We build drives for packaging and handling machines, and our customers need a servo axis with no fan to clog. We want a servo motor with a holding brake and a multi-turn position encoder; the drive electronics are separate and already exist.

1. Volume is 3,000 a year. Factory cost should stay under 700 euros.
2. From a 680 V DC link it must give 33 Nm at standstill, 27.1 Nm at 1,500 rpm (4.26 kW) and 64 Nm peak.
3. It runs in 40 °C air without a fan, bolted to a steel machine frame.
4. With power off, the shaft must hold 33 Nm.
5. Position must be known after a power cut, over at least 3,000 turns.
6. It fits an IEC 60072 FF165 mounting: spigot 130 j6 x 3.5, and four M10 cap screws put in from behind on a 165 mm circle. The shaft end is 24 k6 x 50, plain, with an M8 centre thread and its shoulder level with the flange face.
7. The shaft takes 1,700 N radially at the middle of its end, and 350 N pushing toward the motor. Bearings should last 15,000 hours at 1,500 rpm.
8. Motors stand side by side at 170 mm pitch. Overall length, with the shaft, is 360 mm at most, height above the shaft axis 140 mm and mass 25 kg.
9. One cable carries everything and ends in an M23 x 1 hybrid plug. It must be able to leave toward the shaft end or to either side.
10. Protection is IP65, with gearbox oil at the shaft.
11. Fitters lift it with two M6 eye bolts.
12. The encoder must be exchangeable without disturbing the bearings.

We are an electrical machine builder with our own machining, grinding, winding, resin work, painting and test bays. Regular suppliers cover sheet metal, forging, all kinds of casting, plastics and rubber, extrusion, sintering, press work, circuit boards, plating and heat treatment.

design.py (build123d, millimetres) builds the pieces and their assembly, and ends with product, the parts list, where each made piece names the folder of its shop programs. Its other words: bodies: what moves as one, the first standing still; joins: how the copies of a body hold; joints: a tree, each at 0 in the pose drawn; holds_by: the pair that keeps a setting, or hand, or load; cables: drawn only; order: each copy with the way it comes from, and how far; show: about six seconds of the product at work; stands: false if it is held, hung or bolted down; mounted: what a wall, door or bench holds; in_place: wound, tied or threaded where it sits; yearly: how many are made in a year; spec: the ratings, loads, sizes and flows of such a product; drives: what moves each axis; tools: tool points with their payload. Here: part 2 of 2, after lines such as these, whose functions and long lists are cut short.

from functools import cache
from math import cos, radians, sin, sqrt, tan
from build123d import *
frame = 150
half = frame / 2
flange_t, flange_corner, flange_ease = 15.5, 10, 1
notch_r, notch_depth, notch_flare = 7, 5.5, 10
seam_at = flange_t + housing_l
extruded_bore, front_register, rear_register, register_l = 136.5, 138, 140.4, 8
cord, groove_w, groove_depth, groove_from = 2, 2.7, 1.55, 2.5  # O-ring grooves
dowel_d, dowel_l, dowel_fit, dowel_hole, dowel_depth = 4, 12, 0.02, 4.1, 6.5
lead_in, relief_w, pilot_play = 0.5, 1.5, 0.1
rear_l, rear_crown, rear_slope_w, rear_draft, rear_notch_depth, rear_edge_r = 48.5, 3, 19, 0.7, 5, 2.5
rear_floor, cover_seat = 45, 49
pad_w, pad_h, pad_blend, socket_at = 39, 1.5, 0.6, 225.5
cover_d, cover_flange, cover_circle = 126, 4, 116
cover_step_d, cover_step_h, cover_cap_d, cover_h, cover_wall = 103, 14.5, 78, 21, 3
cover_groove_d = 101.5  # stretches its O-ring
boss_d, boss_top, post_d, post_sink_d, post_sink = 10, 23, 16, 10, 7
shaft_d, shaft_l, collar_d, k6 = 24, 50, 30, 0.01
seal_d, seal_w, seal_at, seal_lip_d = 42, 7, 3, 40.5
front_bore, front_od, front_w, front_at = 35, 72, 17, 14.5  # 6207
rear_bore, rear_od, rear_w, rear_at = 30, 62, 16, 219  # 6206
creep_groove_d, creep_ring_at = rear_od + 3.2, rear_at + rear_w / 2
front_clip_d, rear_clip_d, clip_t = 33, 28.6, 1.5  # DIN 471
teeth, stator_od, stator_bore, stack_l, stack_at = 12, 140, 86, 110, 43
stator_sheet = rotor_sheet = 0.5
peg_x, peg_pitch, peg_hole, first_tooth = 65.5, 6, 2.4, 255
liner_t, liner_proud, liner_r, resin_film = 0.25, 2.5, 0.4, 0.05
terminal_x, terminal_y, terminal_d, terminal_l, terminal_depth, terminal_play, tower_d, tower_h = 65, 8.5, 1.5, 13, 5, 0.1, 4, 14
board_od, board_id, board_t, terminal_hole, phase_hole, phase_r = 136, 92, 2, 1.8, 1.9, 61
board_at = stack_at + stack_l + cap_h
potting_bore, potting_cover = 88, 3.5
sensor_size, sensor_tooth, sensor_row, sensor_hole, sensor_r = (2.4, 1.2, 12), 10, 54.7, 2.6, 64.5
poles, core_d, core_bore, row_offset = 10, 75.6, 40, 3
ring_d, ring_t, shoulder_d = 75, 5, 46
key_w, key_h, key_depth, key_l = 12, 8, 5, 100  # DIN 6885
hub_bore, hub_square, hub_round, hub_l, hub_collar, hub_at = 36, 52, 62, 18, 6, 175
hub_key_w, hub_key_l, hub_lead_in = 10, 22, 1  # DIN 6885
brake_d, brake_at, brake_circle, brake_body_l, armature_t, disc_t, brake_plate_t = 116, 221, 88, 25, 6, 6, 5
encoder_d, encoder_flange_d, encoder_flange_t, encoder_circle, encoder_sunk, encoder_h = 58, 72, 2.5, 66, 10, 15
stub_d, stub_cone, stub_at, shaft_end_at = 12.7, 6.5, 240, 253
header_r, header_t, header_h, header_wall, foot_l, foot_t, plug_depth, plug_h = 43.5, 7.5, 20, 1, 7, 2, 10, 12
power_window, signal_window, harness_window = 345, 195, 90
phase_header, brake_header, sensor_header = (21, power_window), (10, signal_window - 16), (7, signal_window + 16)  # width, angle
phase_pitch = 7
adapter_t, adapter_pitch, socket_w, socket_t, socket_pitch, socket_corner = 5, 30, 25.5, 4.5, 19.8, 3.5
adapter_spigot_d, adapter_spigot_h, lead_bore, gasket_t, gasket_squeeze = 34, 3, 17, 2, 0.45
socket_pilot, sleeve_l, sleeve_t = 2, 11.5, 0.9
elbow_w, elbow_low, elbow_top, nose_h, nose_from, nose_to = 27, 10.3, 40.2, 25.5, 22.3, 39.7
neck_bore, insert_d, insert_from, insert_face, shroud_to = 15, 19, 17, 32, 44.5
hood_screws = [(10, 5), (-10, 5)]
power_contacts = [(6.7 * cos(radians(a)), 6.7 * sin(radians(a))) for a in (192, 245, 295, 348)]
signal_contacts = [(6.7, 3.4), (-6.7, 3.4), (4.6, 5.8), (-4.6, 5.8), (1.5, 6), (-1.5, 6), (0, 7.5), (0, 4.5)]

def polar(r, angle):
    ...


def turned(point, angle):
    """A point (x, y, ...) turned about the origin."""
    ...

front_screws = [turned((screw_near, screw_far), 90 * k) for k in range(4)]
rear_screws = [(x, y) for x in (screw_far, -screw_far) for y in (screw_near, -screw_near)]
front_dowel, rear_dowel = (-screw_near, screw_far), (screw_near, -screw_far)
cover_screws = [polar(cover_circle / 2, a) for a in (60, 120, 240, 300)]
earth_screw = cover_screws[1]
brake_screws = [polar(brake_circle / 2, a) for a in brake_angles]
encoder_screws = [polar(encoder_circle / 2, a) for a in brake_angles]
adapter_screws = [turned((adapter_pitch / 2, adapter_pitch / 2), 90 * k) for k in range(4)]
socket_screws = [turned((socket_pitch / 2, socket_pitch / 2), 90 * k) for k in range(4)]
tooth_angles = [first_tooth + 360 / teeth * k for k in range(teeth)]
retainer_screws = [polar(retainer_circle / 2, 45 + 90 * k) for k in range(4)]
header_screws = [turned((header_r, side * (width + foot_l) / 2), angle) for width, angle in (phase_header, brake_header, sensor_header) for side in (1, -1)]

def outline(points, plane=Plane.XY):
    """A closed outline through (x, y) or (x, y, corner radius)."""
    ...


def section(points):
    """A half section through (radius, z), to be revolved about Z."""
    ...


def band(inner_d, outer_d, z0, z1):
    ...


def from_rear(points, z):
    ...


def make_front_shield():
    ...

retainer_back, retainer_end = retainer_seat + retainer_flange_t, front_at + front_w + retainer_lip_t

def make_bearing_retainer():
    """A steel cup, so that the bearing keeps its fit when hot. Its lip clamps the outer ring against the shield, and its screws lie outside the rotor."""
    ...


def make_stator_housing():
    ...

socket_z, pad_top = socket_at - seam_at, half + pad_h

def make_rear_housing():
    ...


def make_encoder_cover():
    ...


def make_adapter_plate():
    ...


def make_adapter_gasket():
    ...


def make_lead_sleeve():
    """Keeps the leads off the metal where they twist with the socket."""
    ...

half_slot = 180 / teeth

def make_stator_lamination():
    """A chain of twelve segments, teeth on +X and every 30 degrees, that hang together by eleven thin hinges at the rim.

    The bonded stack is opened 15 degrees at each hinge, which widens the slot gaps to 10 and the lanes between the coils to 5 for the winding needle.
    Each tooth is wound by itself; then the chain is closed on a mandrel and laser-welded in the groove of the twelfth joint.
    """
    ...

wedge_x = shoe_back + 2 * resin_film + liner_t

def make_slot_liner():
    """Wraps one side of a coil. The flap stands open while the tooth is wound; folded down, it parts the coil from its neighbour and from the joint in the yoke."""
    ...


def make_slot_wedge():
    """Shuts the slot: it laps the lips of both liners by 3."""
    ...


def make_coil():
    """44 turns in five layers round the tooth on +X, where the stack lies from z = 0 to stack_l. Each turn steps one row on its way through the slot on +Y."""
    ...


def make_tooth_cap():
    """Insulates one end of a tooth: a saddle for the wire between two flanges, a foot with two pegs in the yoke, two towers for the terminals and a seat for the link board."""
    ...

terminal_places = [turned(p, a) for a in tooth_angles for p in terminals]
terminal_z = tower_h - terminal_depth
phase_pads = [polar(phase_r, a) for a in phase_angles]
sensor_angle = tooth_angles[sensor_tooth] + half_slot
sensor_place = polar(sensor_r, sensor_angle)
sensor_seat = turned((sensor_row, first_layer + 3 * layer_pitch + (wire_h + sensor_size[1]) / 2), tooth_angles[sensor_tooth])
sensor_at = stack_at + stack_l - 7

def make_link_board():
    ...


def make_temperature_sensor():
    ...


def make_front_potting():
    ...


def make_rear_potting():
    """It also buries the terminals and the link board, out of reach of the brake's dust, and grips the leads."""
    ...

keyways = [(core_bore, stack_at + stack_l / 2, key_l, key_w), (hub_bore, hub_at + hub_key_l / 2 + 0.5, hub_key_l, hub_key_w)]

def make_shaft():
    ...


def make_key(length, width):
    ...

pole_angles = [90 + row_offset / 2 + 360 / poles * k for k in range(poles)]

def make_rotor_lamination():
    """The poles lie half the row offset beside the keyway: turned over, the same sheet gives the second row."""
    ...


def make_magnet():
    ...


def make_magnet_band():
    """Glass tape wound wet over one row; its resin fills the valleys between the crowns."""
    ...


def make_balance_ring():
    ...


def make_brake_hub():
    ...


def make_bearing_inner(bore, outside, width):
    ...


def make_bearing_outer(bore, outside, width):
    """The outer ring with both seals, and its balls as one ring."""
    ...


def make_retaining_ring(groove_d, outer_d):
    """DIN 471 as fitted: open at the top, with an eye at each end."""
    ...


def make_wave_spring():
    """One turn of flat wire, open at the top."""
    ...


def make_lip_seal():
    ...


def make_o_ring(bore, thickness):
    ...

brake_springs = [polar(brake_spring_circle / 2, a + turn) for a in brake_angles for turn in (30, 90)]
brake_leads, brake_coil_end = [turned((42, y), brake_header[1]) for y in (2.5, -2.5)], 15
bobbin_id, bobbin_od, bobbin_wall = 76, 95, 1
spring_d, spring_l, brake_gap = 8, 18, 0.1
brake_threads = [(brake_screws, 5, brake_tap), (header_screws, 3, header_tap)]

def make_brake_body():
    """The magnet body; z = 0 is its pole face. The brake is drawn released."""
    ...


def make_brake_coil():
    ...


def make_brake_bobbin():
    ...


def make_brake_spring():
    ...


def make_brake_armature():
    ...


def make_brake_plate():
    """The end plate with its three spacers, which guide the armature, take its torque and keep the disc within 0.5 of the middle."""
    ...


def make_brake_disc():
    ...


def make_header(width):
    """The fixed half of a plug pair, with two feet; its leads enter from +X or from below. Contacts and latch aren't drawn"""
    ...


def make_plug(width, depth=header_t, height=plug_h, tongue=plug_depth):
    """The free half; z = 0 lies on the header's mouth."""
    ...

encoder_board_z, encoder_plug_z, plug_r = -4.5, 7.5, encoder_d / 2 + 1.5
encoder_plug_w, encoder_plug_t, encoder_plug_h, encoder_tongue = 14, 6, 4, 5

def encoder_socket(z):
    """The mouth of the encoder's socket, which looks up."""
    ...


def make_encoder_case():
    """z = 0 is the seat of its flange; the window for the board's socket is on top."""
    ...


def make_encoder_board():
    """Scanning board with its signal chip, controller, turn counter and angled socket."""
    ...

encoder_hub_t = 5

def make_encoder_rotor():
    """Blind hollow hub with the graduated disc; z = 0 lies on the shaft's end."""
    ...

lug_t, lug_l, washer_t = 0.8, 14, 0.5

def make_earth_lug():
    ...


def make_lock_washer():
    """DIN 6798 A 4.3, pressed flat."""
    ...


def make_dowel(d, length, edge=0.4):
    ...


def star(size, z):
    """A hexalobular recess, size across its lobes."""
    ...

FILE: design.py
def make_star_screw(d, length, head_d, head_h, dome, recess):
    """ISO 14583 pan head or, with a low dome, ISO 14580 cheese head."""
    with BuildPart() as screw:
        with BuildSketch(Plane.XZ):
            with BuildLine():
                Polyline((0, head_h), (0, -length), (0.4 * d, -length), (d / 2, 0.1 * d - length), (d / 2, 0), (head_d / 2, 0), (head_d / 2, head_h - dome))
                TangentArc((0, head_h), (head_d / 2, head_h - dome), tangent=(1, 0))
            make_face()
        revolve(axis=Axis.Z)
        extrude(star(recess, 0.45 * head_h), amount=head_h, dir=(0, 0, 1), mode=Mode.SUBTRACT)
    return screw.part


def make_cap_screw(d, length, head_d, key):
    """ISO 4762."""
    with BuildPart() as screw:
        revolve(section([(0, -length), (0.4 * d, -length), (d / 2, 0.1 * d - length), (d / 2, 0),
                         (head_d / 2, 0), (head_d / 2, 0.9 * d), (head_d / 2 - 0.1 * d, d), (0, d)]), Axis.Z)
        with BuildSketch(Plane.XY.offset(d)):
            RegularPolygon(key / 2, 6, major_radius=False)
        extrude(amount=-0.55 * d, mode=Mode.SUBTRACT)
    return screw.part


def make_button_screw(d, length, head_d, head_h, key):
    """ISO 7380."""
    with BuildPart() as screw:
        revolve(section([(0, -length), (0.4 * d, -length), (d / 2, 0.1 * d - length), (d / 2, 0), (head_d / 2, 0), (head_d / 2, 0.15 * head_h),
                         (0.45 * head_d, 0.4 * head_h), (0.2 * head_d, head_h), (0, head_h)]), Axis.Z)
        with BuildSketch(Plane.XY.offset(head_h)):
            RegularPolygon(key / 2, 6, major_radius=False)
        extrude(amount=-0.6 * head_h, mode=Mode.SUBTRACT)
    return screw.part


# ---------------------------------------------------------------- M23 hybrid angle socket: Z is the swivel axis, the nose points to -Y

def nose_plane(distance):
    return Plane((0, -distance, nose_h), x_dir=(1, 0, 0), z_dir=(0, -1, 0))


neck_d, socket_groove_d, seam_h = 18.5, 18.5, 32.5


def make_socket_flange():
    with BuildPart() as flange:
        with BuildSketch():
            RectangleRounded(socket_w, socket_w, socket_corner)
        extrude(amount=socket_t)
        # Lugs on two sides and the collar carry the swivel
        with BuildSketch():
            Rectangle(socket_w, 14)
            Circle(socket_w / 2 - 0.6)
        extrude(amount=socket_t + 2.5)
        with BuildSketch():
            with GridLocations(socket_w - 2, 0, 2, 1), Locations((0, -5)):
                Rectangle(2.6, 3.4)
        extrude(amount=elbow_low - 0.8)
        revolve(section([(0, -socket_pilot), (lead_bore / 2 - 0.35, -socket_pilot), (lead_bore / 2 - 0.05, 0.3 - socket_pilot),
                         (lead_bore / 2 - 0.05, 0), (10.6, 0), (10.6, elbow_low - 0.05), (neck_d / 2, elbow_low - 0.05), (neck_d / 2, elbow_low + 2),
                         (neck_d / 2 + 0.8, elbow_low + 2), (neck_d / 2 + 0.8, elbow_low + 3), (0, elbow_low + 3)]), Axis.Z)
        revolve(band(0, neck_bore, -3, elbow_low + 4), Axis.Z, mode=Mode.SUBTRACT)
        with Locations(*from_rear(socket_screws, elbow_low)):
            CounterBoreHole(1.6, 3.1, elbow_low - socket_t, elbow_low + 1)
        revolve(band(socket_groove_d, socket_groove_d + 4, 0, 1.15), Axis.Z, mode=Mode.SUBTRACT)
    return flange.part


@cache
def elbow_body():
    """Round at the nose, full and flat-topped over the swivel, round again at the back."""
    w = elbow_w / 2
    rows = [(nose_from, 14, nose_h - 14, nose_h + 14, 13.9, 13.9), (18, 13.9, elbow_low + 0.3, elbow_top - 0.1, 9.5, 9), (13, 13.7, elbow_low, elbow_top, 5.5, 5.2),
            (6.5, 13.6, elbow_low, elbow_top, 3.2, 2.9), (0, w, elbow_low, elbow_top, 2.5, 2)]
    with BuildPart() as elbow:
        loft([outline([(-x, low, r0), (x, low, r0), (x, top, r1), (-x, top, r1)], Plane.XZ.offset(y)) for y, x, low, top, r0, r1 in rows])
        revolve(section([(0, elbow_low), (w, elbow_low, 2.5), (w, elbow_top, 2), (0, elbow_top)]), Axis.Z, 180)
        # Room for the leads, and the groove in which the flange's collar turns
        with BuildSketch(Plane.XY.offset(elbow_low + 4)):
            with Locations((0, -3.5)):
                RectangleRounded(17, 25, 4.5)
        extrude(amount=elbow_top - elbow_low - 8, mode=Mode.SUBTRACT)
        revolve(section([(0, elbow_low - 1), (neck_d / 2 + 0.05, elbow_low - 1), (neck_d / 2 + 0.05, elbow_low + 1.95),
                         (neck_d / 2 + 0.9, elbow_low + 1.95), (neck_d / 2 + 0.9, elbow_low + 3.05), (neck_bore / 2 - 0.2, elbow_low + 3.05),
                         (neck_bore / 2 - 0.2, elbow_low + 5), (0, elbow_low + 5)]), Axis.Z, mode=Mode.SUBTRACT)
    return elbow.part


def elbow_seam():
    """What lies behind and under the seam is the elbow, the rest its hood."""
    return outline([(-4, 0), (20, 0), (20, seam_h), (-4, seam_h, 11)], Plane.YZ)


def make_socket_elbow():
    with BuildPart() as elbow:
        add(elbow_body())
        extrude(elbow_seam(), amount=elbow_w, both=True, mode=Mode.INTERSECT)
        # The groove is open toward the hood, so that the elbow slides onto the collar
        for width, low, high in ((neck_d + 0.1, elbow_low - 1, elbow_low + 2), (neck_d + 1.8, elbow_low + 1.95, elbow_low + 3.05)):
            with BuildSketch(Plane.XY.offset(low)):
                Rectangle(width, 5, align=(Align.CENTER, Align.MAX))
            extrude(amount=high - low, mode=Mode.SUBTRACT)
        with Locations(*from_rear(hood_screws, seam_h)):
            Hole(1.25, 4)
    return elbow.part


hood_screw_seat = elbow_top - 2.4


def make_socket_hood():
    """The hood with the nose: M23 x 1 thread, broken by two flats for the quick-lock plug."""
    with BuildPart() as hood:
        add(elbow_body())
        extrude(elbow_seam(), amount=elbow_w, both=True, mode=Mode.SUBTRACT)
        crests = [(r, 29.6 + k + dz) for k in range(6) for r, dz in ((10.9, 0), (11.5, 0.4), (11.5, 0.6))]
        nose = [(0, nose_from - 1), (10.6, nose_from - 1), (10.6, 25.2), (11.7, 25.2), (11.7, 26.6), (11.1, 27.2),
                (11.1, 29.4), *crests, (10.7, 35.8), (10.7, nose_to - 0.4), (10.3, nose_to), (0, nose_to)]
        revolve(outline([(r, -y) for r, y in nose], Plane.XY.offset(nose_h)), Axis((0, 0, nose_h), (0, 1, 0)))
        with BuildSketch(nose_plane(29)):
            with GridLocations(23.6, 0, 2, 1):
                Rectangle(2, 6)
        extrude(amount=7, mode=Mode.SUBTRACT)
        with BuildSketch(nose_plane(insert_from)):
            Circle(insert_d / 2)
        extrude(amount=nose_to, mode=Mode.SUBTRACT)
        with BuildSketch(nose_plane(10)):
            Circle(insert_d / 2 - 1)
        extrude(amount=nose_to, mode=Mode.SUBTRACT)
        # The pointer on top, two windows at the back and the seats of the two screws
        loft([outline([(-x, elbow_top - 1.5), (x, elbow_top - 1.5), (x * 0.7, z), (-x * 0.7, z)], Plane.XZ.offset(y))
              for y, x, z in ((21.5, 1, elbow_top + 0.5), (5, 4, elbow_top + 0.05))])
        with BuildSketch(Plane.XY.offset(elbow_top - 2.2)):
            for angle in (70, 110):
                with Locations(polar(10.7, angle)):
                    RectangleRounded(1.9, 5.4, 0.4, rotation=angle)
        extrude(amount=4, mode=Mode.SUBTRACT)
        with Locations(*from_rear(hood_screws, elbow_top + 1)):
            CounterBoreHole(1.35, 2.7, elbow_top + 1 - hood_screw_seat, 10)
    return hood.part


def make_socket_insert():
    """Four shrouded power contacts in the lower half, the signal pins above."""
    with BuildPart() as insert:
        with BuildSketch(nose_plane(insert_from)):
            Circle(insert_d / 2)
        extrude(amount=insert_face - insert_from)
        with BuildSketch(nose_plane(insert_face)) as shroud:
            Circle(insert_d / 2)
            with Locations((0, 1.2)):
                Rectangle(insert_d + 1, insert_d, align=(Align.CENTER, Align.MIN), mode=Mode.SUBTRACT)
            Circle(3.5, mode=Mode.SUBTRACT)
            with Locations(*power_contacts):
                Circle(2.3, mode=Mode.SUBTRACT)
        extrude(amount=shroud_to - insert_face)
        with BuildSketch(nose_plane(insert_from)):
            with Locations((0, 0), *power_contacts):
                Circle(1)
            with Locations(*signal_contacts):
                Circle(0.5)
        extrude(amount=insert_face - insert_from, mode=Mode.SUBTRACT)
    return insert.part


def make_contact(d):
    with BuildPart() as pin:
        with BuildSketch():
            Circle(d / 2)
        extrude(amount=nose_to - 0.8 - insert_from)
        fillet(pin.edges().group_by(Axis.Z)[-1], 0.45 * d)
    return pin.part


# ---------------------------------------------------------------- assembly

motor_axis = Location(Plane((0, 0, half), x_dir=(-1, 0, 0), z_dir=(0, 1, 0)))
flip = Rot(180, 0, 0)
adapter_place = Pos(0, socket_at, half + pad_top)
socket_place = adapter_place * Pos(0, 0, adapter_t)


def at(station, place=(0, 0), angle=0):
    return motor_axis * Pos(*place, station) * Rot(0, 0, angle)


def spot(station, place=(0, 0)):
    """The point of the product at a station and a place across the axis."""
    return [-place[0], station, half + place[1]]


stator_count, rotor_count = round(stack_l / stator_sheet), round(stack_l / rotor_sheet)
rear_face_at, pole_face_at = seam_at + cover_seat, brake_at - brake_body_l
disc_at = pole_face_at - armature_t - brake_gap - disc_t
rotor_rows = [(stack_at, 0), (stack_at + stack_l / 2, -row_offset)]
magnet_places = [(station, a + turn) for station, turn in rotor_rows for a in pole_angles]
lug_angle = 27


def header_place(header):
    return at(brake_at, angle=header[1]) * Pos(header_r, 0)


def rotor_sheet_place(k):
    """The sheets of the rear row are turned over."""
    return at(stack_at + k * rotor_sheet) if k < rotor_count / 2 else at(stack_at + (k + 1) * rotor_sheet) * Rot(0, 180, 0)


if __name__ == "__main__":
    stator_sheet_part, rotor_sheet_part, magnet, magnet_band = make_stator_lamination(), make_rotor_lamination(), make_magnet(), make_magnet_band()
    liner, wedge, cap, coil, balance_ring = make_slot_liner(), make_slot_wedge(), make_tooth_cap(), make_coil(), make_balance_ring()
    dowel, terminal = make_dowel(dowel_d, dowel_l), make_dowel(terminal_d, terminal_l, 0.3)
    brake_spring, power_pin, signal_pin = make_brake_spring(), make_contact(2), make_contact(1)
    front_screw, rear_screw = make_star_screw(6, 25, 12, 4.6, 1.8, 5.6), make_star_screw(6, 60, 12, 4.6, 1.8, 5.6)
    m4_screw = make_star_screw(4, 12, 8, 3.1, 1.2, 3.95)
    socket_screw, hood_screw = make_star_screw(3, 10, 5.5, 2.4, 0.3, 2.8), make_star_screw(2.5, 8, 4.5, 1.85, 0.25, 2.4)
    brake_screw, encoder_screw = make_cap_screw(5, 30, 8.5, 4), make_cap_screw(3, 8, 5.5, 2.5)
    header_screw, retainer_screw = make_cap_screw(3, 6, 5.5, 2.5), make_button_screw(5, 16, 9.5, 2.75, 3)
    assembly = Compound(children=[
        at(0) * make_front_shield(),  # Front shield-1
        at(flange_t) * make_stator_housing(),  # Stator housing-1
        at(seam_at) * make_rear_housing(),  # Rear housing-1
        at(rear_face_at) * make_encoder_cover(),  # Encoder cover-1
        *[at(notch_depth, p) * flip * front_screw for p in front_screws],  # Front screw
        *[at(seam_at + rear_l - rear_notch_depth, p) * rear_screw for p in rear_screws],  # Rear screw
        *[at(rear_face_at + cover_flange, p) * m4_screw for p in cover_screws],  # Cover screw
        *[at(station - dowel_l / 2, p) * dowel for station, p in ((flange_t, front_dowel), (seam_at, rear_dowel))],  # Dowel
        at(flange_t + groove_from + groove_w / 2) * make_o_ring(front_register - 2 * groove_depth, cord),  # Front O-ring-1
        at(seam_at - groove_from - groove_w / 2) * make_o_ring(rear_register - 2 * groove_depth, cord),  # Rear O-ring-1
        at(rear_face_at + groove_depth / 2) * make_o_ring(cover_groove_d, cord),  # Cover O-ring-1
        at(seal_at + seal_w) * flip * make_lip_seal(),  # Lip seal-1
        *[at(stack_at + k * stator_sheet, angle=first_tooth) * stator_sheet_part for k in range(stator_count)],  # Stator lamination
        *[at(station, angle=a + half_slot) * turn * liner for station, turn in ((stack_at - liner_proud, Rot(0, 0, 0)), (stack_at + stack_l + liner_proud, flip)) for a in tooth_angles],  # Slot liner
        *[at(stack_at + stack_l / 2, angle=a + half_slot) * Location(Plane.YZ.offset(wedge_x)) * wedge for a in tooth_angles],  # Slot wedge
        *[at(station, angle=a) * turn * cap for station, turn in ((stack_at, flip), (stack_at + stack_l, Rot(0, 0, 0))) for a in tooth_angles],  # Tooth cap
        *[at(stack_at, angle=a) * coil for a in tooth_angles],  # Coil
        *[at(stack_at + stack_l + terminal_z, p) * terminal for p in terminal_places],  # Coil terminal
        at(board_at) * make_link_board(),  # Link board-1
        at(stack_at) * flip * make_front_potting(),  # Front potting-1
        at(stack_at + stack_l) * make_rear_potting(),  # Rear potting-1
        at(sensor_at, sensor_seat, tooth_angles[sensor_tooth]) * make_temperature_sensor(),  # Temperature sensor-1
        at(0) * make_shaft(),  # Shaft-1
        at(keyways[0][1], (0, core_bore / 2 - key_depth)) * make_key(key_l, key_w),  # Rotor key-1
        at(keyways[1][1], (0, hub_bore / 2 - key_depth)) * make_key(hub_key_l, hub_key_w),  # Hub key-1
        *[rotor_sheet_place(k) * rotor_sheet_part for k in range(rotor_count)],  # Rotor lamination
        *[at(station, angle=a) * magnet for station, a in magnet_places],  # Magnet
        *[at(station, angle=pole_angles[0] + turn) * magnet_band for station, turn in rotor_rows],  # Magnet band
        *[at(station) * balance_ring for station in (stack_at - ring_t, stack_at + stack_l)],  # Balance ring
        at(hub_at, angle=90) * make_brake_hub(),  # Brake hub-1
        at(front_at) * make_bearing_inner(front_bore, front_od, front_w),  # Front bearing inner-1
        at(front_at) * make_bearing_outer(front_bore, front_od, front_w),  # Front bearing outer-1
        at(rear_at) * make_bearing_inner(rear_bore, rear_od, rear_w),  # Rear bearing inner-1
        at(rear_at) * make_bearing_outer(rear_bore, rear_od, rear_w),  # Rear bearing outer-1
        at(0) * make_bearing_retainer(),  # Bearing retainer-1
        *[at(retainer_back, p) * retainer_screw for p in retainer_screws],  # Retainer screw
        at(front_at - clip_t) * make_retaining_ring(front_clip_d, 40.8),  # Front circlip-1
        at(rear_at + rear_w) * make_retaining_ring(rear_clip_d, 35.6),  # Rear circlip-1
        at(rear_at + rear_w) * make_wave_spring(),  # Wave spring-1
        at(creep_ring_at) * make_o_ring(creep_groove_d - 2 * cord, cord),  # Bearing O-ring-1
        at(pole_face_at) * make_brake_body(),  # Brake body-1
        at(pole_face_at) * make_brake_bobbin(),  # Brake bobbin-1
        at(pole_face_at) * make_brake_coil(),  # Brake coil-1
        *[at(pole_face_at, p) * brake_spring for p in brake_springs],  # Brake spring
        at(pole_face_at - armature_t) * make_brake_armature(),  # Brake armature-1
        at(disc_at) * make_brake_disc(),  # Brake disc-1
        at(disc_at - brake_gap - brake_plate_t) * make_brake_plate(),  # Brake plate-1
        *[at(rear_face_at - post_sink, p) * brake_screw for p in brake_screws],  # Brake screw
        header_place(phase_header) * make_header(phase_header[0]),  # Phase header-1
        header_place(brake_header) * make_header(brake_header[0]),  # Brake header-1
        header_place(sensor_header) * make_header(sensor_header[0]),  # Sensor header-1
        *[at(brake_at + foot_t, p) * header_screw for p in header_screws],  # Header screw
        header_place(phase_header) * Pos(0, 0, header_h) * make_plug(phase_header[0]),  # Phase plug-1
        header_place(brake_header) * Pos(0, 0, header_h) * make_plug(brake_header[0]),  # Brake plug-1
        header_place(sensor_header) * Pos(0, 0, header_h) * make_plug(sensor_header[0]),  # Sensor plug-1
        at(rear_face_at) * Location(encoder_socket(encoder_plug_z)) * make_plug(encoder_plug_w, encoder_plug_t, encoder_plug_h, encoder_tongue),  # Encoder plug-1
        at(rear_face_at) * make_encoder_case(),  # Encoder case-1
        at(rear_face_at + encoder_board_z) * make_encoder_board(),  # Encoder board-1
        at(shaft_end_at) * make_encoder_rotor(),  # Encoder rotor-1
        at(shaft_end_at + encoder_hub_t) * make_cap_screw(5, 16, 8.5, 4),  # Encoder centre screw-1
        *[at(rear_face_at + encoder_flange_t, p) * encoder_screw for p in encoder_screws],  # Encoder screw
        at(seam_at + boss_top, earth_screw, lug_angle) * flip * make_earth_lug(),  # Earth lug-1
        at(seam_at + boss_top - lug_t, earth_screw) * flip * make_lock_washer(),  # Lock washer-1
        at(seam_at + boss_top - lug_t - washer_t, earth_screw) * flip * make_star_screw(4, 8, 8, 3.1, 1.2, 3.95),  # Earth screw-1
        adapter_place * Pos(0, 0, gasket_squeeze - gasket_t - adapter_spigot_h) * make_adapter_gasket(),  # Adapter gasket-1
        adapter_place * make_adapter_plate(),  # Adapter plate-1
        *[socket_place * Pos(*p) * m4_screw for p in adapter_screws],  # Adapter screw
        socket_place * Pos(0, 0, -socket_pilot - sleeve_l) * make_lead_sleeve(),  # Lead sleeve-1
        socket_place * Pos(0, 0, 0.58) * make_o_ring(19, 1.5),  # Socket O-ring-1
        socket_place * make_socket_flange(),  # Socket flange-1
        *[socket_place * Pos(*p, socket_t) * socket_screw for p in socket_screws],  # Socket screw
        socket_place * make_socket_elbow(),  # Socket elbow-1
        socket_place * make_socket_hood(),  # Socket hood-1
        *[socket_place * Pos(*p, hood_screw_seat) * hood_screw for p in hood_screws],  # Hood screw
        socket_place * Location(nose_plane(23.7)) * make_o_ring(21, 2.5),  # Nose O-ring-1
        socket_place * make_socket_insert(),  # Socket insert-1
        *[socket_place * Location(nose_plane(insert_from)) * Pos(*p) * power_pin for p in [*power_contacts, (0, 0)]],  # Power contact
        *[socket_place * Location(nose_plane(insert_from)) * Pos(*p) * signal_pin for p in signal_contacts],  # Signal contact
    ])


def copies(name, count, first=1):
    return [f"{name}-{k}" for k in range(first, first + count)]


def made(folder, material, finish, **more):
    return {"folder": folder, "material": material, "finish": finish, **more}


def bought(name, material, finish, **more):
    return {"bought": name, "material": material, "finish": finish, **more}


def star_screw(standard, d, pitch, length):
    return bought(f"{standard} M{d}x{length} hexalobular screw", "steel", "zinc steel",
                  threads=[{"male": True, "d": d, "pitch": pitch, "from": [0, 0, 0], "to": [0, 0, -length]}])


def put(names, way, travel):
    return {"put": names if isinstance(names, list) else [names], "from": way, "travel": travel}


FRONT, REAR, UP, DOWN = [0, -1, 0], [0, 1, 0], [0, 0, 1], [0, 0, -1]


def outward(angle):
    x, z = polar(1, angle)
    return [-x, 0, z]


def slanting(angle, slope):
    """Toward the rear, and round the axis at the same time."""
    x, _, z = outward(angle + 90)
    return [slope * x, 1, slope * z]


def way(station, place, direction):
    """A point of a cable in the frame."""
    return ["frame", spot(station, place), direction]


def up_the_neck(x, y, contact):
    """A lead's way up through the socket, x and y off the swivel axis, and forward to its contact."""
    floor = half + pad_top + adapter_t
    return [["frame", [x, socket_at + y, floor - 10], UP], ["elbow", [x, socket_at + y, floor + 10], UP],
            ["elbow", [contact[0], socket_at - insert_from, floor + nose_h + contact[1]], FRONT]]


plug_at, plug_end, lane_at = rear_face_at + encoder_plug_z, brake_at + header_h + plug_h, rear_face_at + 10


def to_header(header, side):
    """A lead of the stator lies along the brake, and turns in over its back to a header."""
    angle, r = header[1], brake_d / 2 + 2
    return [way(brake_at - 2, turned((r, side), angle), REAR), way(brake_at + 10.5, turned((header_r + header_t / 2, side), angle), outward(angle + 180))]


def from_plug(header, side, r, *angles):
    """A lead of the harness leaves its plug and lies round the encoder, which gives the slack for unplugging."""
    turn = 90 if angles[-1] > angles[0] else -90
    return [way(plug_end, turned((header_r, side), header[1]), REAR), *[way(lane_at, polar(r, a), outward(a + turn)) for a in angles]]


def to_the_neck(r, angle, x, y, contact):
    """On through the upper window, and up behind the brake."""
    across = polar(r, angle)
    return [way(rear_face_at - 1.5, across, FRONT), way(socket_at + 7.5 + 0.8 * y, ((across[0] - 2 * x) / 3, r + 7), [across[0] / 30, -0.8, 0.8]), *up_the_neck(x, y, contact)]


lug_way, phase_colours, brake_colours = polar(1, lug_angle), ("brown plastic", "black plastic", "grey plastic"), ("red plastic", "blue plastic")
phase_sides, encoder_plug_end = (-phase_pitch, 0, phase_pitch), plug_r + encoder_plug_h
cables = [
    *[{"d": 2.4, "finish": finish, "through": [
        way(board_at + board_t, pad, REAR), way(board_at + board_t + potting_cover + 1, pad, REAR),
        way(pole_face_at + 3, polar(phase_r, power_window + 2.6 * side), slanting(power_window + 2.6 * side, -side / 8)),
        *to_header(phase_header, side)]} for finish, pad, side in zip(phase_colours, phase_pads, phase_sides)],
    *[{"d": 2.4, "finish": finish, "through": [*from_plug(phase_header, side, r, power_window + 1.3 * side + 11, 395, 420), *to_the_neck(r, 74, x, y, contact)]}
      for finish, side, r, (x, y), contact in zip(phase_colours, phase_sides, (46.2, 41, 43.6), ((-4.4, -2), (-1.5, -3.7), (1.5, -3.7)), power_contacts)],
    {"d": 2.4, "finish": "green plastic", "through": [
        way(seam_at + boss_top - 2, [c + (lug_l - 4) * w for c, w in zip(earth_screw, lug_way)], outward(lug_angle)),
        way(seam_at + boss_top - 2, [c + (lug_l + 3) * w for c, w in zip(earth_screw, lug_way)], outward(lug_angle)), *up_the_neck(4.4, -2.2, power_contacts[3])]},
    *[{"d": 1.5, "finish": finish, "through": [way(pole_face_at + brake_coil_end - bobbin_wall, lead, REAR), way(brake_at, lead, REAR)]} for finish, lead in zip(brake_colours, brake_leads)],
    *[{"d": 1.5, "finish": finish, "through": [*from_plug(brake_header, side, r, 163, 140, 120), *to_the_neck(r, 106, x, y, contact)]}
      for finish, side, r, (x, y), contact in zip(brake_colours, (2.5, -2.5), (41, 43), ((5, 1), (3.6, 3.6)), signal_contacts[::2])],
    {"d": 3.5, "finish": "black plastic", "through": [
        way(plug_at, (1, encoder_plug_end), UP), way(plug_at - 13, (1, 47), FRONT), way(socket_at + 17, (0.5, 47), FRONT),
        way(socket_at + 3.5, (0.5, 60.5), UP), *up_the_neck(-0.5, 3, signal_contacts[-1])]},
    {"d": 1.4, "finish": "white plastic", "through": [
        way(sensor_at + sensor_size[2], sensor_seat, REAR), way(board_at - 0.5, sensor_place, REAR), way(board_at + board_t + potting_cover + 1, sensor_place, REAR),
        way(pole_face_at, polar(brake_d / 2 + 2, sensor_angle), REAR), *to_header(sensor_header, 0)]},
    {"d": 1.4, "finish": "white plastic", "through": [*from_plug(sensor_header, 0, 46, 198, 170, 140, 115), way(plug_at, (-4, encoder_plug_end), DOWN)]},
]
stator_sheets, rotor_sheets = copies("Stator lamination", stator_count), copies("Rotor lamination", rotor_count)
coils, liners, wedges = copies("Coil", teeth), copies("Slot liner", 2 * teeth), copies("Slot wedge", teeth)
caps, coil_terminals, magnets = copies("Tooth cap", 2 * teeth), copies("Coil terminal", 2 * teeth), copies("Magnet", 2 * poles)
headers, plugs = [[f"{name} {part}-1" for name in ("Phase", "Brake", "Sensor")] for part in ("header", "plug")]
contacts = copies("Power contact", 5) + copies("Signal contact", len(signal_contacts))
brake_parts = ["Brake body-1", "Brake bobbin-1", "Brake coil-1", *copies("Brake spring", len(brake_springs)), "Brake armature-1", "Brake disc-1", "Brake plate-1"]
front_bearing_name = "ball bearing 6207-2RZ C3, 35 x 72 x 17, FKM seals, polyurea grease for 160 C"
rear_bearing_name = "ball bearing 6206-2RZ C3, 30 x 62 x 16, FKM seals, polyurea grease for 160 C"
brake_name = "spring-applied holding brake 45 Nm, 24 V 26 W, 116 x 42"
encoder_name = "inductive absolute encoder 58 mm, 19 bit, 4096 turns, serial, 3.6 to 14 V 0.7 W"
socket_name = "M23 hybrid angle socket with insert and pins, rotatable 310 deg, 850 V 30 A"
resin_name = "epoxy potting resin, class H, 1 W/mK, V0"
grey = "#c9cbcc paint"

product = {
    "name": "Servo motor, frame 150, 33 Nm",
    "yearly": 3000,
    "pieces": {
        "Front shield": made("front_shield", "aluminium A356", grey),
        "Stator housing": made("stator_housing", "aluminium 6063-T6", grey),
        "Rear housing": made("rear_housing", "aluminium A356", grey),
        "Encoder cover": made("encoder_cover", "aluminium A380", grey),
        "Adapter plate": made("adapter_plate", "aluminium 6061-T6", "nickel"),
        "Adapter gasket": made("adapter_gasket", "rubber FKM", "black rubber"),
        "Bearing retainer": made("bearing_retainer", "steel C45", "blackened steel"),
        "Shaft": made("shaft", "steel C45", "steel"),
        "Stator lamination": made("stator_lamination", "electrical steel M400-50A", "steel"),  # coated with insulating bonding varnish
        "Rotor lamination": made("rotor_lamination", "electrical steel M400-50A", "steel"),  # the same sheet
        "Slot liner": made("slot_liner", "PET", "white plastic", flexible=True),  # DMD 100: polyester film between resin-filled polyester fleece, class F, 155 C
        "Slot wedge": made("slot_wedge", "PET", "white plastic", flexible=True),  # the same laminate
        "Tooth cap": made("tooth_cap", "PPS-GF40", "#e6dfc8 plastic"),
        # Only the wire is bought: the maker winds it on the tooth
        "Coil": bought("enamelled flat copper wire 1.12 x 1.4, class 200, 12.9 m off the reel", "copper", "copper"),
        "Coil terminal": bought("solder pin 1.5 x 13, tinned copper, 25 A", "copper", "tin"),
        "Front potting": bought(resin_name, "epoxy", "#3a3d42 plastic", grams=250),  # each with half the resin in the slots
        "Rear potting": bought(resin_name, "epoxy", "#3a3d42 plastic", grams=320),
        "Link board": made("link_board", "FR4", "green plastic"),
        "Balance ring": made("balance_ring", "aluminium 6061-T6", "aluminium"),
        "Brake hub": made("brake_hub", "steel C45", "blackened steel"),
        "Magnet": bought("NdFeB N48UH arc magnet 55 x 21 x 4, nickel plated", "neodymium", "nickel", grams=29),  # magnetised on the rotor, north and south in turn
        "Magnet band": bought("glass-fibre banding tape with epoxy resin, class H", "glass fibre epoxy", "#d8cf9c plastic", grams=37),
        "Front bearing inner": bought(front_bearing_name, "bearing steel", "steel", grams=85),
        "Front bearing outer": bought(front_bearing_name, "bearing steel", "steel", grams=205),
        "Rear bearing inner": bought(rear_bearing_name, "bearing steel", "steel", grams=58),
        "Rear bearing outer": bought(rear_bearing_name, "bearing steel", "steel", grams=142),
        "Front circlip": bought("circlip DIN 471 35 x 1.5", "spring steel", "blackened steel", flexible=True),
        "Rear circlip": bought("circlip DIN 471 30 x 1.5", "spring steel", "blackened steel", flexible=True),
        "Wave spring": bought("bearing preload wave washer, gap type, 61.4 x 52.4 x 0.6, 235 N at 3 mm", "spring steel", "blackened steel", flexible=True),  # four waves, 5.8 high when free
        "Lip seal": bought("radial shaft seal DIN 3760 A 30 x 42 x 7", "rubber FKM", "black rubber"),  # lip toward the gearbox
        "Front O-ring": bought("O-ring 133 x 2", "rubber FKM", "black rubber"),  # the rings of housing and cover sit 1.5% stretched, so that they stay in their grooves
        "Rear O-ring": bought("O-ring 135 x 2", "rubber FKM", "black rubber"),
        "Cover O-ring": bought("O-ring 100 x 2", "rubber FKM", "black rubber"),
        "Bearing O-ring": bought("O-ring 62 x 2", "rubber FKM", "black rubber"),
        "Socket O-ring": {"bought": "ORING 19x1.5", "material": "rubber FKM"},
        "Nose O-ring": {"bought": "ORING 21x2.5", "material": "rubber FKM"},
        "Rotor key": bought("parallel key DIN 6885 A 12 x 8 x 100", "steel C45", "steel"),
        "Hub key": bought("parallel key DIN 6885 A 10 x 8 x 22", "steel C45", "steel"),
        "Dowel": {"bought": "ISO2338 4x12"},
        "Brake body": bought(brake_name, "steel", "zinc steel", grams=1360,
                             threads=[{"male": False, "d": d, "pitch": round(d - tap[0], 1), "from": [x, y, brake_body_l], "to": [x, y, brake_body_l - tap[2]]}
                                      for places, d, tap in brake_threads for x, y in places]),
        "Brake bobbin": bought(brake_name, "PA6-GF30", "black plastic", grams=10),
        "Brake coil": bought(brake_name, "copper", "copper", grams=215),
        "Brake spring": bought(brake_name, "spring steel", "blackened steel", grams=3),
        "Brake armature": bought(brake_name, "steel", "blackened steel", grams=330),
        "Brake disc": bought(brake_name, "steel", "#5a4a3a plastic", grams=115),  # lined on both faces
        "Brake plate": bought(brake_name, "steel", "zinc steel", grams=300),
        "Encoder case": bought(encoder_name, "aluminium", "aluminium", grams=45),
        "Encoder board": bought(encoder_name, "FR4", "green plastic", grams=20),
        "Encoder rotor": bought(encoder_name, "steel", "steel", grams=30),
        "Temperature sensor": bought("Pt1000 winding temperature sensor, insulated, 1 mA", "ceramic", "white plastic"),

        **{f"{name} {part}": bought(f"keyed crimp {part}, {rating}, latching, 150 C", "PBT-GF30 V0", finish) for part in ("header", "plug") for name, rating, finish in (
            ("Phase", "3 poles, 1000 V 25 A", "black plastic"), ("Brake", "2 poles, 250 V 5 A", "white plastic"), ("Sensor", "2 poles, 50 V 1 A", "white plastic"))},
        "Encoder plug": bought("keyed crimp plug, 8 poles, 50 V 1 A, latching", "PBT-GF30 V0", "black plastic"),
        "Lead sleeve": bought("cable sleeve 15 x 0.9, silicone on glass braid, class H", "silicone", "#e6dfc8 plastic"),
        "Earth lug": bought("ring terminal DIN 46234 4-2.5", "copper", "tin"),
        "Lock washer": bought("serrated lock washer DIN 6798 A 4.3", "spring steel", "zinc steel"),
        "Socket flange": bought(socket_name, "zinc", "nickel"),
        "Socket elbow": bought(socket_name, "zinc", "nickel",
                               threads=[{"male": False, "d": 2.5, "pitch": 0.45, "from": [x, y, seam_h], "to": [x, y, seam_h - 4]} for x, y in hood_screws]),
        "Socket hood": bought(socket_name, "zinc", "nickel"),
        "Socket insert": bought(socket_name, "PBT-GF30 V0", "black plastic"),
        "Power contact": bought(socket_name, "brass", "nickel"),  # crimp pin 2 mm, 30 A
        "Signal contact": bought(socket_name, "brass", "nickel"),  # crimp pin 1 mm, 7 A
        # All screws but the earth screw go in with medium-strength thread locker.
        "Front screw": star_screw("ISO 14583", 6, 1, 25),
        "Rear screw": star_screw("ISO 14583", 6, 1, 60),
        "Cover screw": star_screw("ISO 14583", 4, 0.7, 12),
        "Adapter screw": star_screw("ISO 14583", 4, 0.7, 12),
        "Earth screw": star_screw("ISO 14583", 4, 0.7, 8),
        "Socket screw": star_screw("ISO 14580", 3, 0.5, 10),
        "Hood screw": star_screw("ISO 14580", 2.5, 0.45, 8),
        "Retainer screw": {"bought": "ISO7380 M5x16"},
        "Brake screw": {"bought": "ISO4762 M5x30"},
        "Header screw": {"bought": "ISO4762 M3x6"},
        "Encoder screw": {"bought": "ISO4762 M3x8"},
        "Encoder centre screw": {"bought": "ISO4762 M5x16"},
    },
    "bodies": {
        "frame": ["Front shield-1"],
        "rotor": ["Shaft-1", "Rotor key-1", "Hub key-1", *rotor_sheets, *magnets, *copies("Magnet band", 2), *copies("Balance ring", 2), "Brake hub-1", "Brake disc-1",
                  "Front bearing inner-1", "Rear bearing inner-1", "Front circlip-1", "Rear circlip-1", "Encoder rotor-1", "Encoder centre screw-1"],
        "elbow": ["Socket elbow-1", "Socket hood-1", *copies("Hood screw", 2), "Nose O-ring-1", "Socket insert-1", *contacts],
    },
    "joins": [
        *[[a, b, "glue"] for stack in (stator_sheets, rotor_sheets) for a, b in zip(stack, stack[1:])],  # bonding varnish
        *[[sheet, "Stator housing-1", "press"] for sheet in stator_sheets[int(relief_w / stator_sheet):]],  # shrink fit
        *[[liner, stator_sheets[stator_count // 2], "glue"] for liner in liners],
        *[[wedge, liner, "glue"] for wedge, liner in zip(wedges, liners)],
        *[[cap, stator_sheets[0 if k < teeth else -1], "glue"] for k, cap in enumerate(caps)],
        *[[resin, other, "glue"] for resin, sheet in (("Front potting-1", stator_sheets[0]), ("Rear potting-1", stator_sheets[-1])) for other in (sheet, "Stator housing-1")],
        *[[coils[k % teeth], cap, "tie"] for k, cap in enumerate(caps)],
        # The terminals are set in epoxy from a jig, as the brittle caps bear no press fit
        *[join for k, pin in enumerate(coil_terminals) for join in ([pin, caps[teeth + k // 2], "glue"], [pin, coils[k // 2], "solder"], [pin, "Link board-1", "solder"])],
        ["Temperature sensor-1", coils[sensor_tooth], "glue"],
        *[[sheet, "Shaft-1", "glue"] for sheet in rotor_sheets],  # retaining compound, which also takes up the play of the key
        ["Balance ring-1", rotor_sheets[0], "glue"], ["Balance ring-2", rotor_sheets[-1], "glue"],
        *[[magnet, rotor_sheets[(2 * (k // poles) + 1) * rotor_count // 4], "glue"] for k, magnet in enumerate(magnets)],
        *[[f"Magnet band-{k // poles + 1}", magnet, "glue"] for k, magnet in enumerate(magnets)],
        *[[name, "Shaft-1", "press"] for name in (*copies("Balance ring", 2), "Brake hub-1", "Front bearing inner-1", "Rear bearing inner-1")],
        ["Lip seal-1", "Front shield-1", "press"], ["Front bearing outer-1", "Bearing retainer-1", "press"],
        *[[name, "Stator housing-1", "press"] for name in copies("Dowel", 2)],
        ["Lead sleeve-1", "Adapter plate-1", "glue"],  # silicone adhesive
        # The contacts of each plug grip those of its header; the latch isn't drawn
        *[[plug, header, "press"] for plug, header in zip([*plugs, "Encoder plug-1"], [*headers, "Encoder board-1"])],
        # Insert and pins latch by catches that belong to the bought socket
        ["Socket insert-1", "Socket hood-1", "press"], *[[name, "Socket insert-1", "press"] for name in contacts],
    ],
    "joints": [
        {"name": "shaft", "type": "hinge", "on": "frame", "moves": "rotor", "at": spot(front_at + front_w / 2), "axis": REAR},
        {"name": "swivel", "type": "hinge", "on": "frame", "moves": "elbow", "at": spot(socket_at, (0, pad_top + adapter_t + elbow_low)), "axis": UP,
         "range": [-155, 155], "holds_by": ["Socket elbow-1", "Socket flange-1"]},
    ],
    # All twelve coils act on all twenty magnets, and the speed is the rated 1,500 rpm, of 2,400 at the voltage limit
    "drives": [{"joint": "shaft", "by": ["Coil-1", "Magnet-1"], "rated": 27.1, "peak": 64, "speed": 9000, "brake": True}],
    "tools": [{"on": "Shaft-1", "at": spot(-shaft_l / 2), "payload_kg": 173}],
    # Rails, all from the external drive through the one M23 socket:
    #   U, V, W: 680 V DC link, 9.5 A rated, 11.4 A at stall, 24 A peak; 30 A contacts, 1.5 mm2 leads, phase plug and header, link board, four coils in series a phase (0.57 ohm), star point on the board
    #   PE: power contact, 1.5 mm2 lead, ring terminal on its own screw in the rear housing
    #   Brake: 24 V, 1.1 A from the drive's brake output; two 7 A contacts, two 0.5 mm2 leads, brake plug and header, brake coil
    #   Encoder: 12 V, 60 mA and its serial pairs; six 7 A contacts, one screened cable to the encoder's plug
    #   Pt1000: 1 mA from the encoder, one twin lead from the same plug to the sensor plug, and one from its header into the winding
    #   Fuses, current limit, temperature cut-out and stop circuit are the drive's: it removes torque and the 24 V, and the springs close the brake.
    # All leads have fluoropolymer insulation for 200 C. The earth lead is green and yellow, and the encoder cable's six cores end on six contacts
    "cables": cables,
    "order": [
        {"group": "stator", "steps": [
            {"put": stator_sheets[:1]}, *[put(sheet, REAR, 1) for sheet in stator_sheets[1:]],
            # The chain of segments lies open from here until the coils are wound
            put(liners[:teeth], REAR, 125), put(liners[teeth:], REAR, 125), put(caps[:teeth], FRONT, 15), put(caps[teeth:], REAR, 15), put(coil_terminals, REAR, 10),
            {"put": coils, "in_place": "wound"}, put(wedges, REAR, 140),
            put("Temperature sensor-1", REAR, 35), put("Link board-1", REAR, 15)]},
        {"group": "rotor core", "steps": [{"put": rotor_sheets[:1]}, *[put(sheet, REAR, 1) for sheet in rotor_sheets[1:]]]},
        {"group": "rotor", "steps": [
            {"put": ["Shaft-1"]}, put("Balance ring-1", REAR, 225), put("Rotor key-1", UP, 15),
            put("@rotor core", REAR, 215), put("Balance ring-2", REAR, 110),
            *[put(magnet, outward(angle), 5) for magnet, (_, angle) in zip(magnets, magnet_places)],
            {"put": ["Magnet band-1"], "in_place": "wound"}, {"put": ["Magnet band-2"], "in_place": "wound"},
            put("Hub key-1", UP, 15), put("Brake hub-1", REAR, 80)]},
        {"group": "front bearing", "steps": [{"put": ["Bearing retainer-1"]}, put(["Front bearing inner-1", "Front bearing outer-1"], FRONT, 25)]},
        {"group": "shield", "steps": [{"put": ["Front shield-1"]}, put("Front O-ring-1", REAR, 15)]},
        {"group": "drive end", "steps": [
            {"put": ["@rotor"]}, put("@front bearing", FRONT, 90), put("Front circlip-1", FRONT, 70), put("@shield", FRONT, 80),
            put(copies("Retainer screw", 4), REAR, 30), put("Lip seal-1", FRONT, 70)]},
        {"group": "socket seat", "steps": [{"put": ["Adapter plate-1"]}, put("Lead sleeve-1", UP, 20), put("Adapter gasket-1", DOWN, 10)]},
        # The pins are crimped to their leads and latched in the insert before it enters the nose
        {"group": "nose", "steps": [{"put": ["Socket hood-1"]}, put("Nose O-ring-1", FRONT, 25), put("Socket insert-1", FRONT, 30), put(contacts, FRONT, 30)]},
        # The rear end is wired and tested on the bench: the leads are drawn in through the open mouth and out of the upper window, and get their plugs there.
        {"group": "rear end", "steps": [
            {"put": ["Rear housing-1"]}, put("@socket seat", UP, 15), put(copies("Adapter screw", 4), UP, 20),
            put("Socket O-ring-1", UP, 10), put("Socket flange-1", UP, 15), put(copies("Socket screw", 4), UP, 20),
            put("Socket elbow-1", REAR, 30), put("@nose", FRONT, 40), put(copies("Hood screw", 2), UP, 15),
            put("Earth lug-1", FRONT, 40), put("Lock washer-1", FRONT, 40), put("Earth screw-1", FRONT, 50),
            put("Rear O-ring-1", FRONT, 15), put("Wave spring-1", FRONT, 50), put("Bearing O-ring-1", FRONT, 40)]},
        # The housing is heated to 150 C, and the stator drops in from a jig that clocks it to the dowel hole. Then it is potted under vacuum round a mandrel.
        {"group": "potted housing", "steps": [
            {"put": ["Stator housing-1"]}, put("@stator", REAR, 190), {"put": ["Front potting-1", "Rear potting-1"], "in_place": "poured"},
            put("Dowel-1", FRONT, 15), put("Dowel-2", REAR, 15)]},
        # The drive end stands upright in the nest, on the end face of its shaft, and the housing is lowered over it on guides.
        # The nest's sleeve on the shaft end keeps the rotor in the middle of the bore until the rear housing is on.
        {"put": ["@drive end"]}, put("@potted housing", REAR, 250), put(copies("Front screw", 4), FRONT, 35),
        # Brake, headers and rear bearing go on in plain view. The bearing is pressed by its inner ring, with the anvil under the shaft's end face and the flange clear of it.
        put(brake_parts, REAR, 80), put(headers, REAR, 40), put(copies("Header screw", 6), REAR, 40),
        put(["Rear bearing inner-1", "Rear bearing outer-1"], REAR, 40), put("Rear circlip-1", REAR, 25),
        # The rear housing slides on over two guide studs in the brake's threads, and its own screws draw it down on the wave spring. The studs are then changed for the brake's screws.
        put("@rear end", REAR, 65), put(copies("Rear screw", 4), REAR, 70), put(copies("Brake screw", 3), REAR, 45),
        put(["Encoder case-1", "Encoder board-1", "Encoder rotor-1"], REAR, 25), put(copies("Encoder screw", 3), REAR, 25), put("Encoder centre screw-1", REAR, 30),
        put(plugs, REAR, 30), put("Encoder plug-1", UP, 10),
        {"group": "cover", "steps": [{"put": ["Encoder cover-1"]}, put("Cover O-ring-1", FRONT, 10)]},
        put("@cover", REAR, 30), put(copies("Cover screw", 4), REAR, 25),
    ],
    "show": [{"move": {"swivel": 90}, "seconds": 1}, {"move": {"shaft": 1080}, "seconds": 2.5, "steady": True},
             {"move": {"shaft": 720}, "seconds": 1.5}, {"move": {"swivel": 0}, "seconds": 1}],
    "stands": False,
    "mounted": ["Front shield-1"],
    "spec": {"grams": 22200, "size": [frame, shaft_l + rear_face_at + cover_h, None], "volts": 680, "watts": 4257, "ip": 65,
             "mates": [["Front shield-1", "PCD 165"], ["Shaft-1", "M8"], ["Stator housing-1", "M6"]],
             "loads": [{"on": "Shaft-1", "newtons": 1700, "way": DOWN, "at": spot(-shaft_l / 2)}, {"on": "Shaft-1", "newtons": 350, "way": REAR, "at": spot(-shaft_l)},
                       {"joint": "shaft", "newton_metres": 64}]},
}
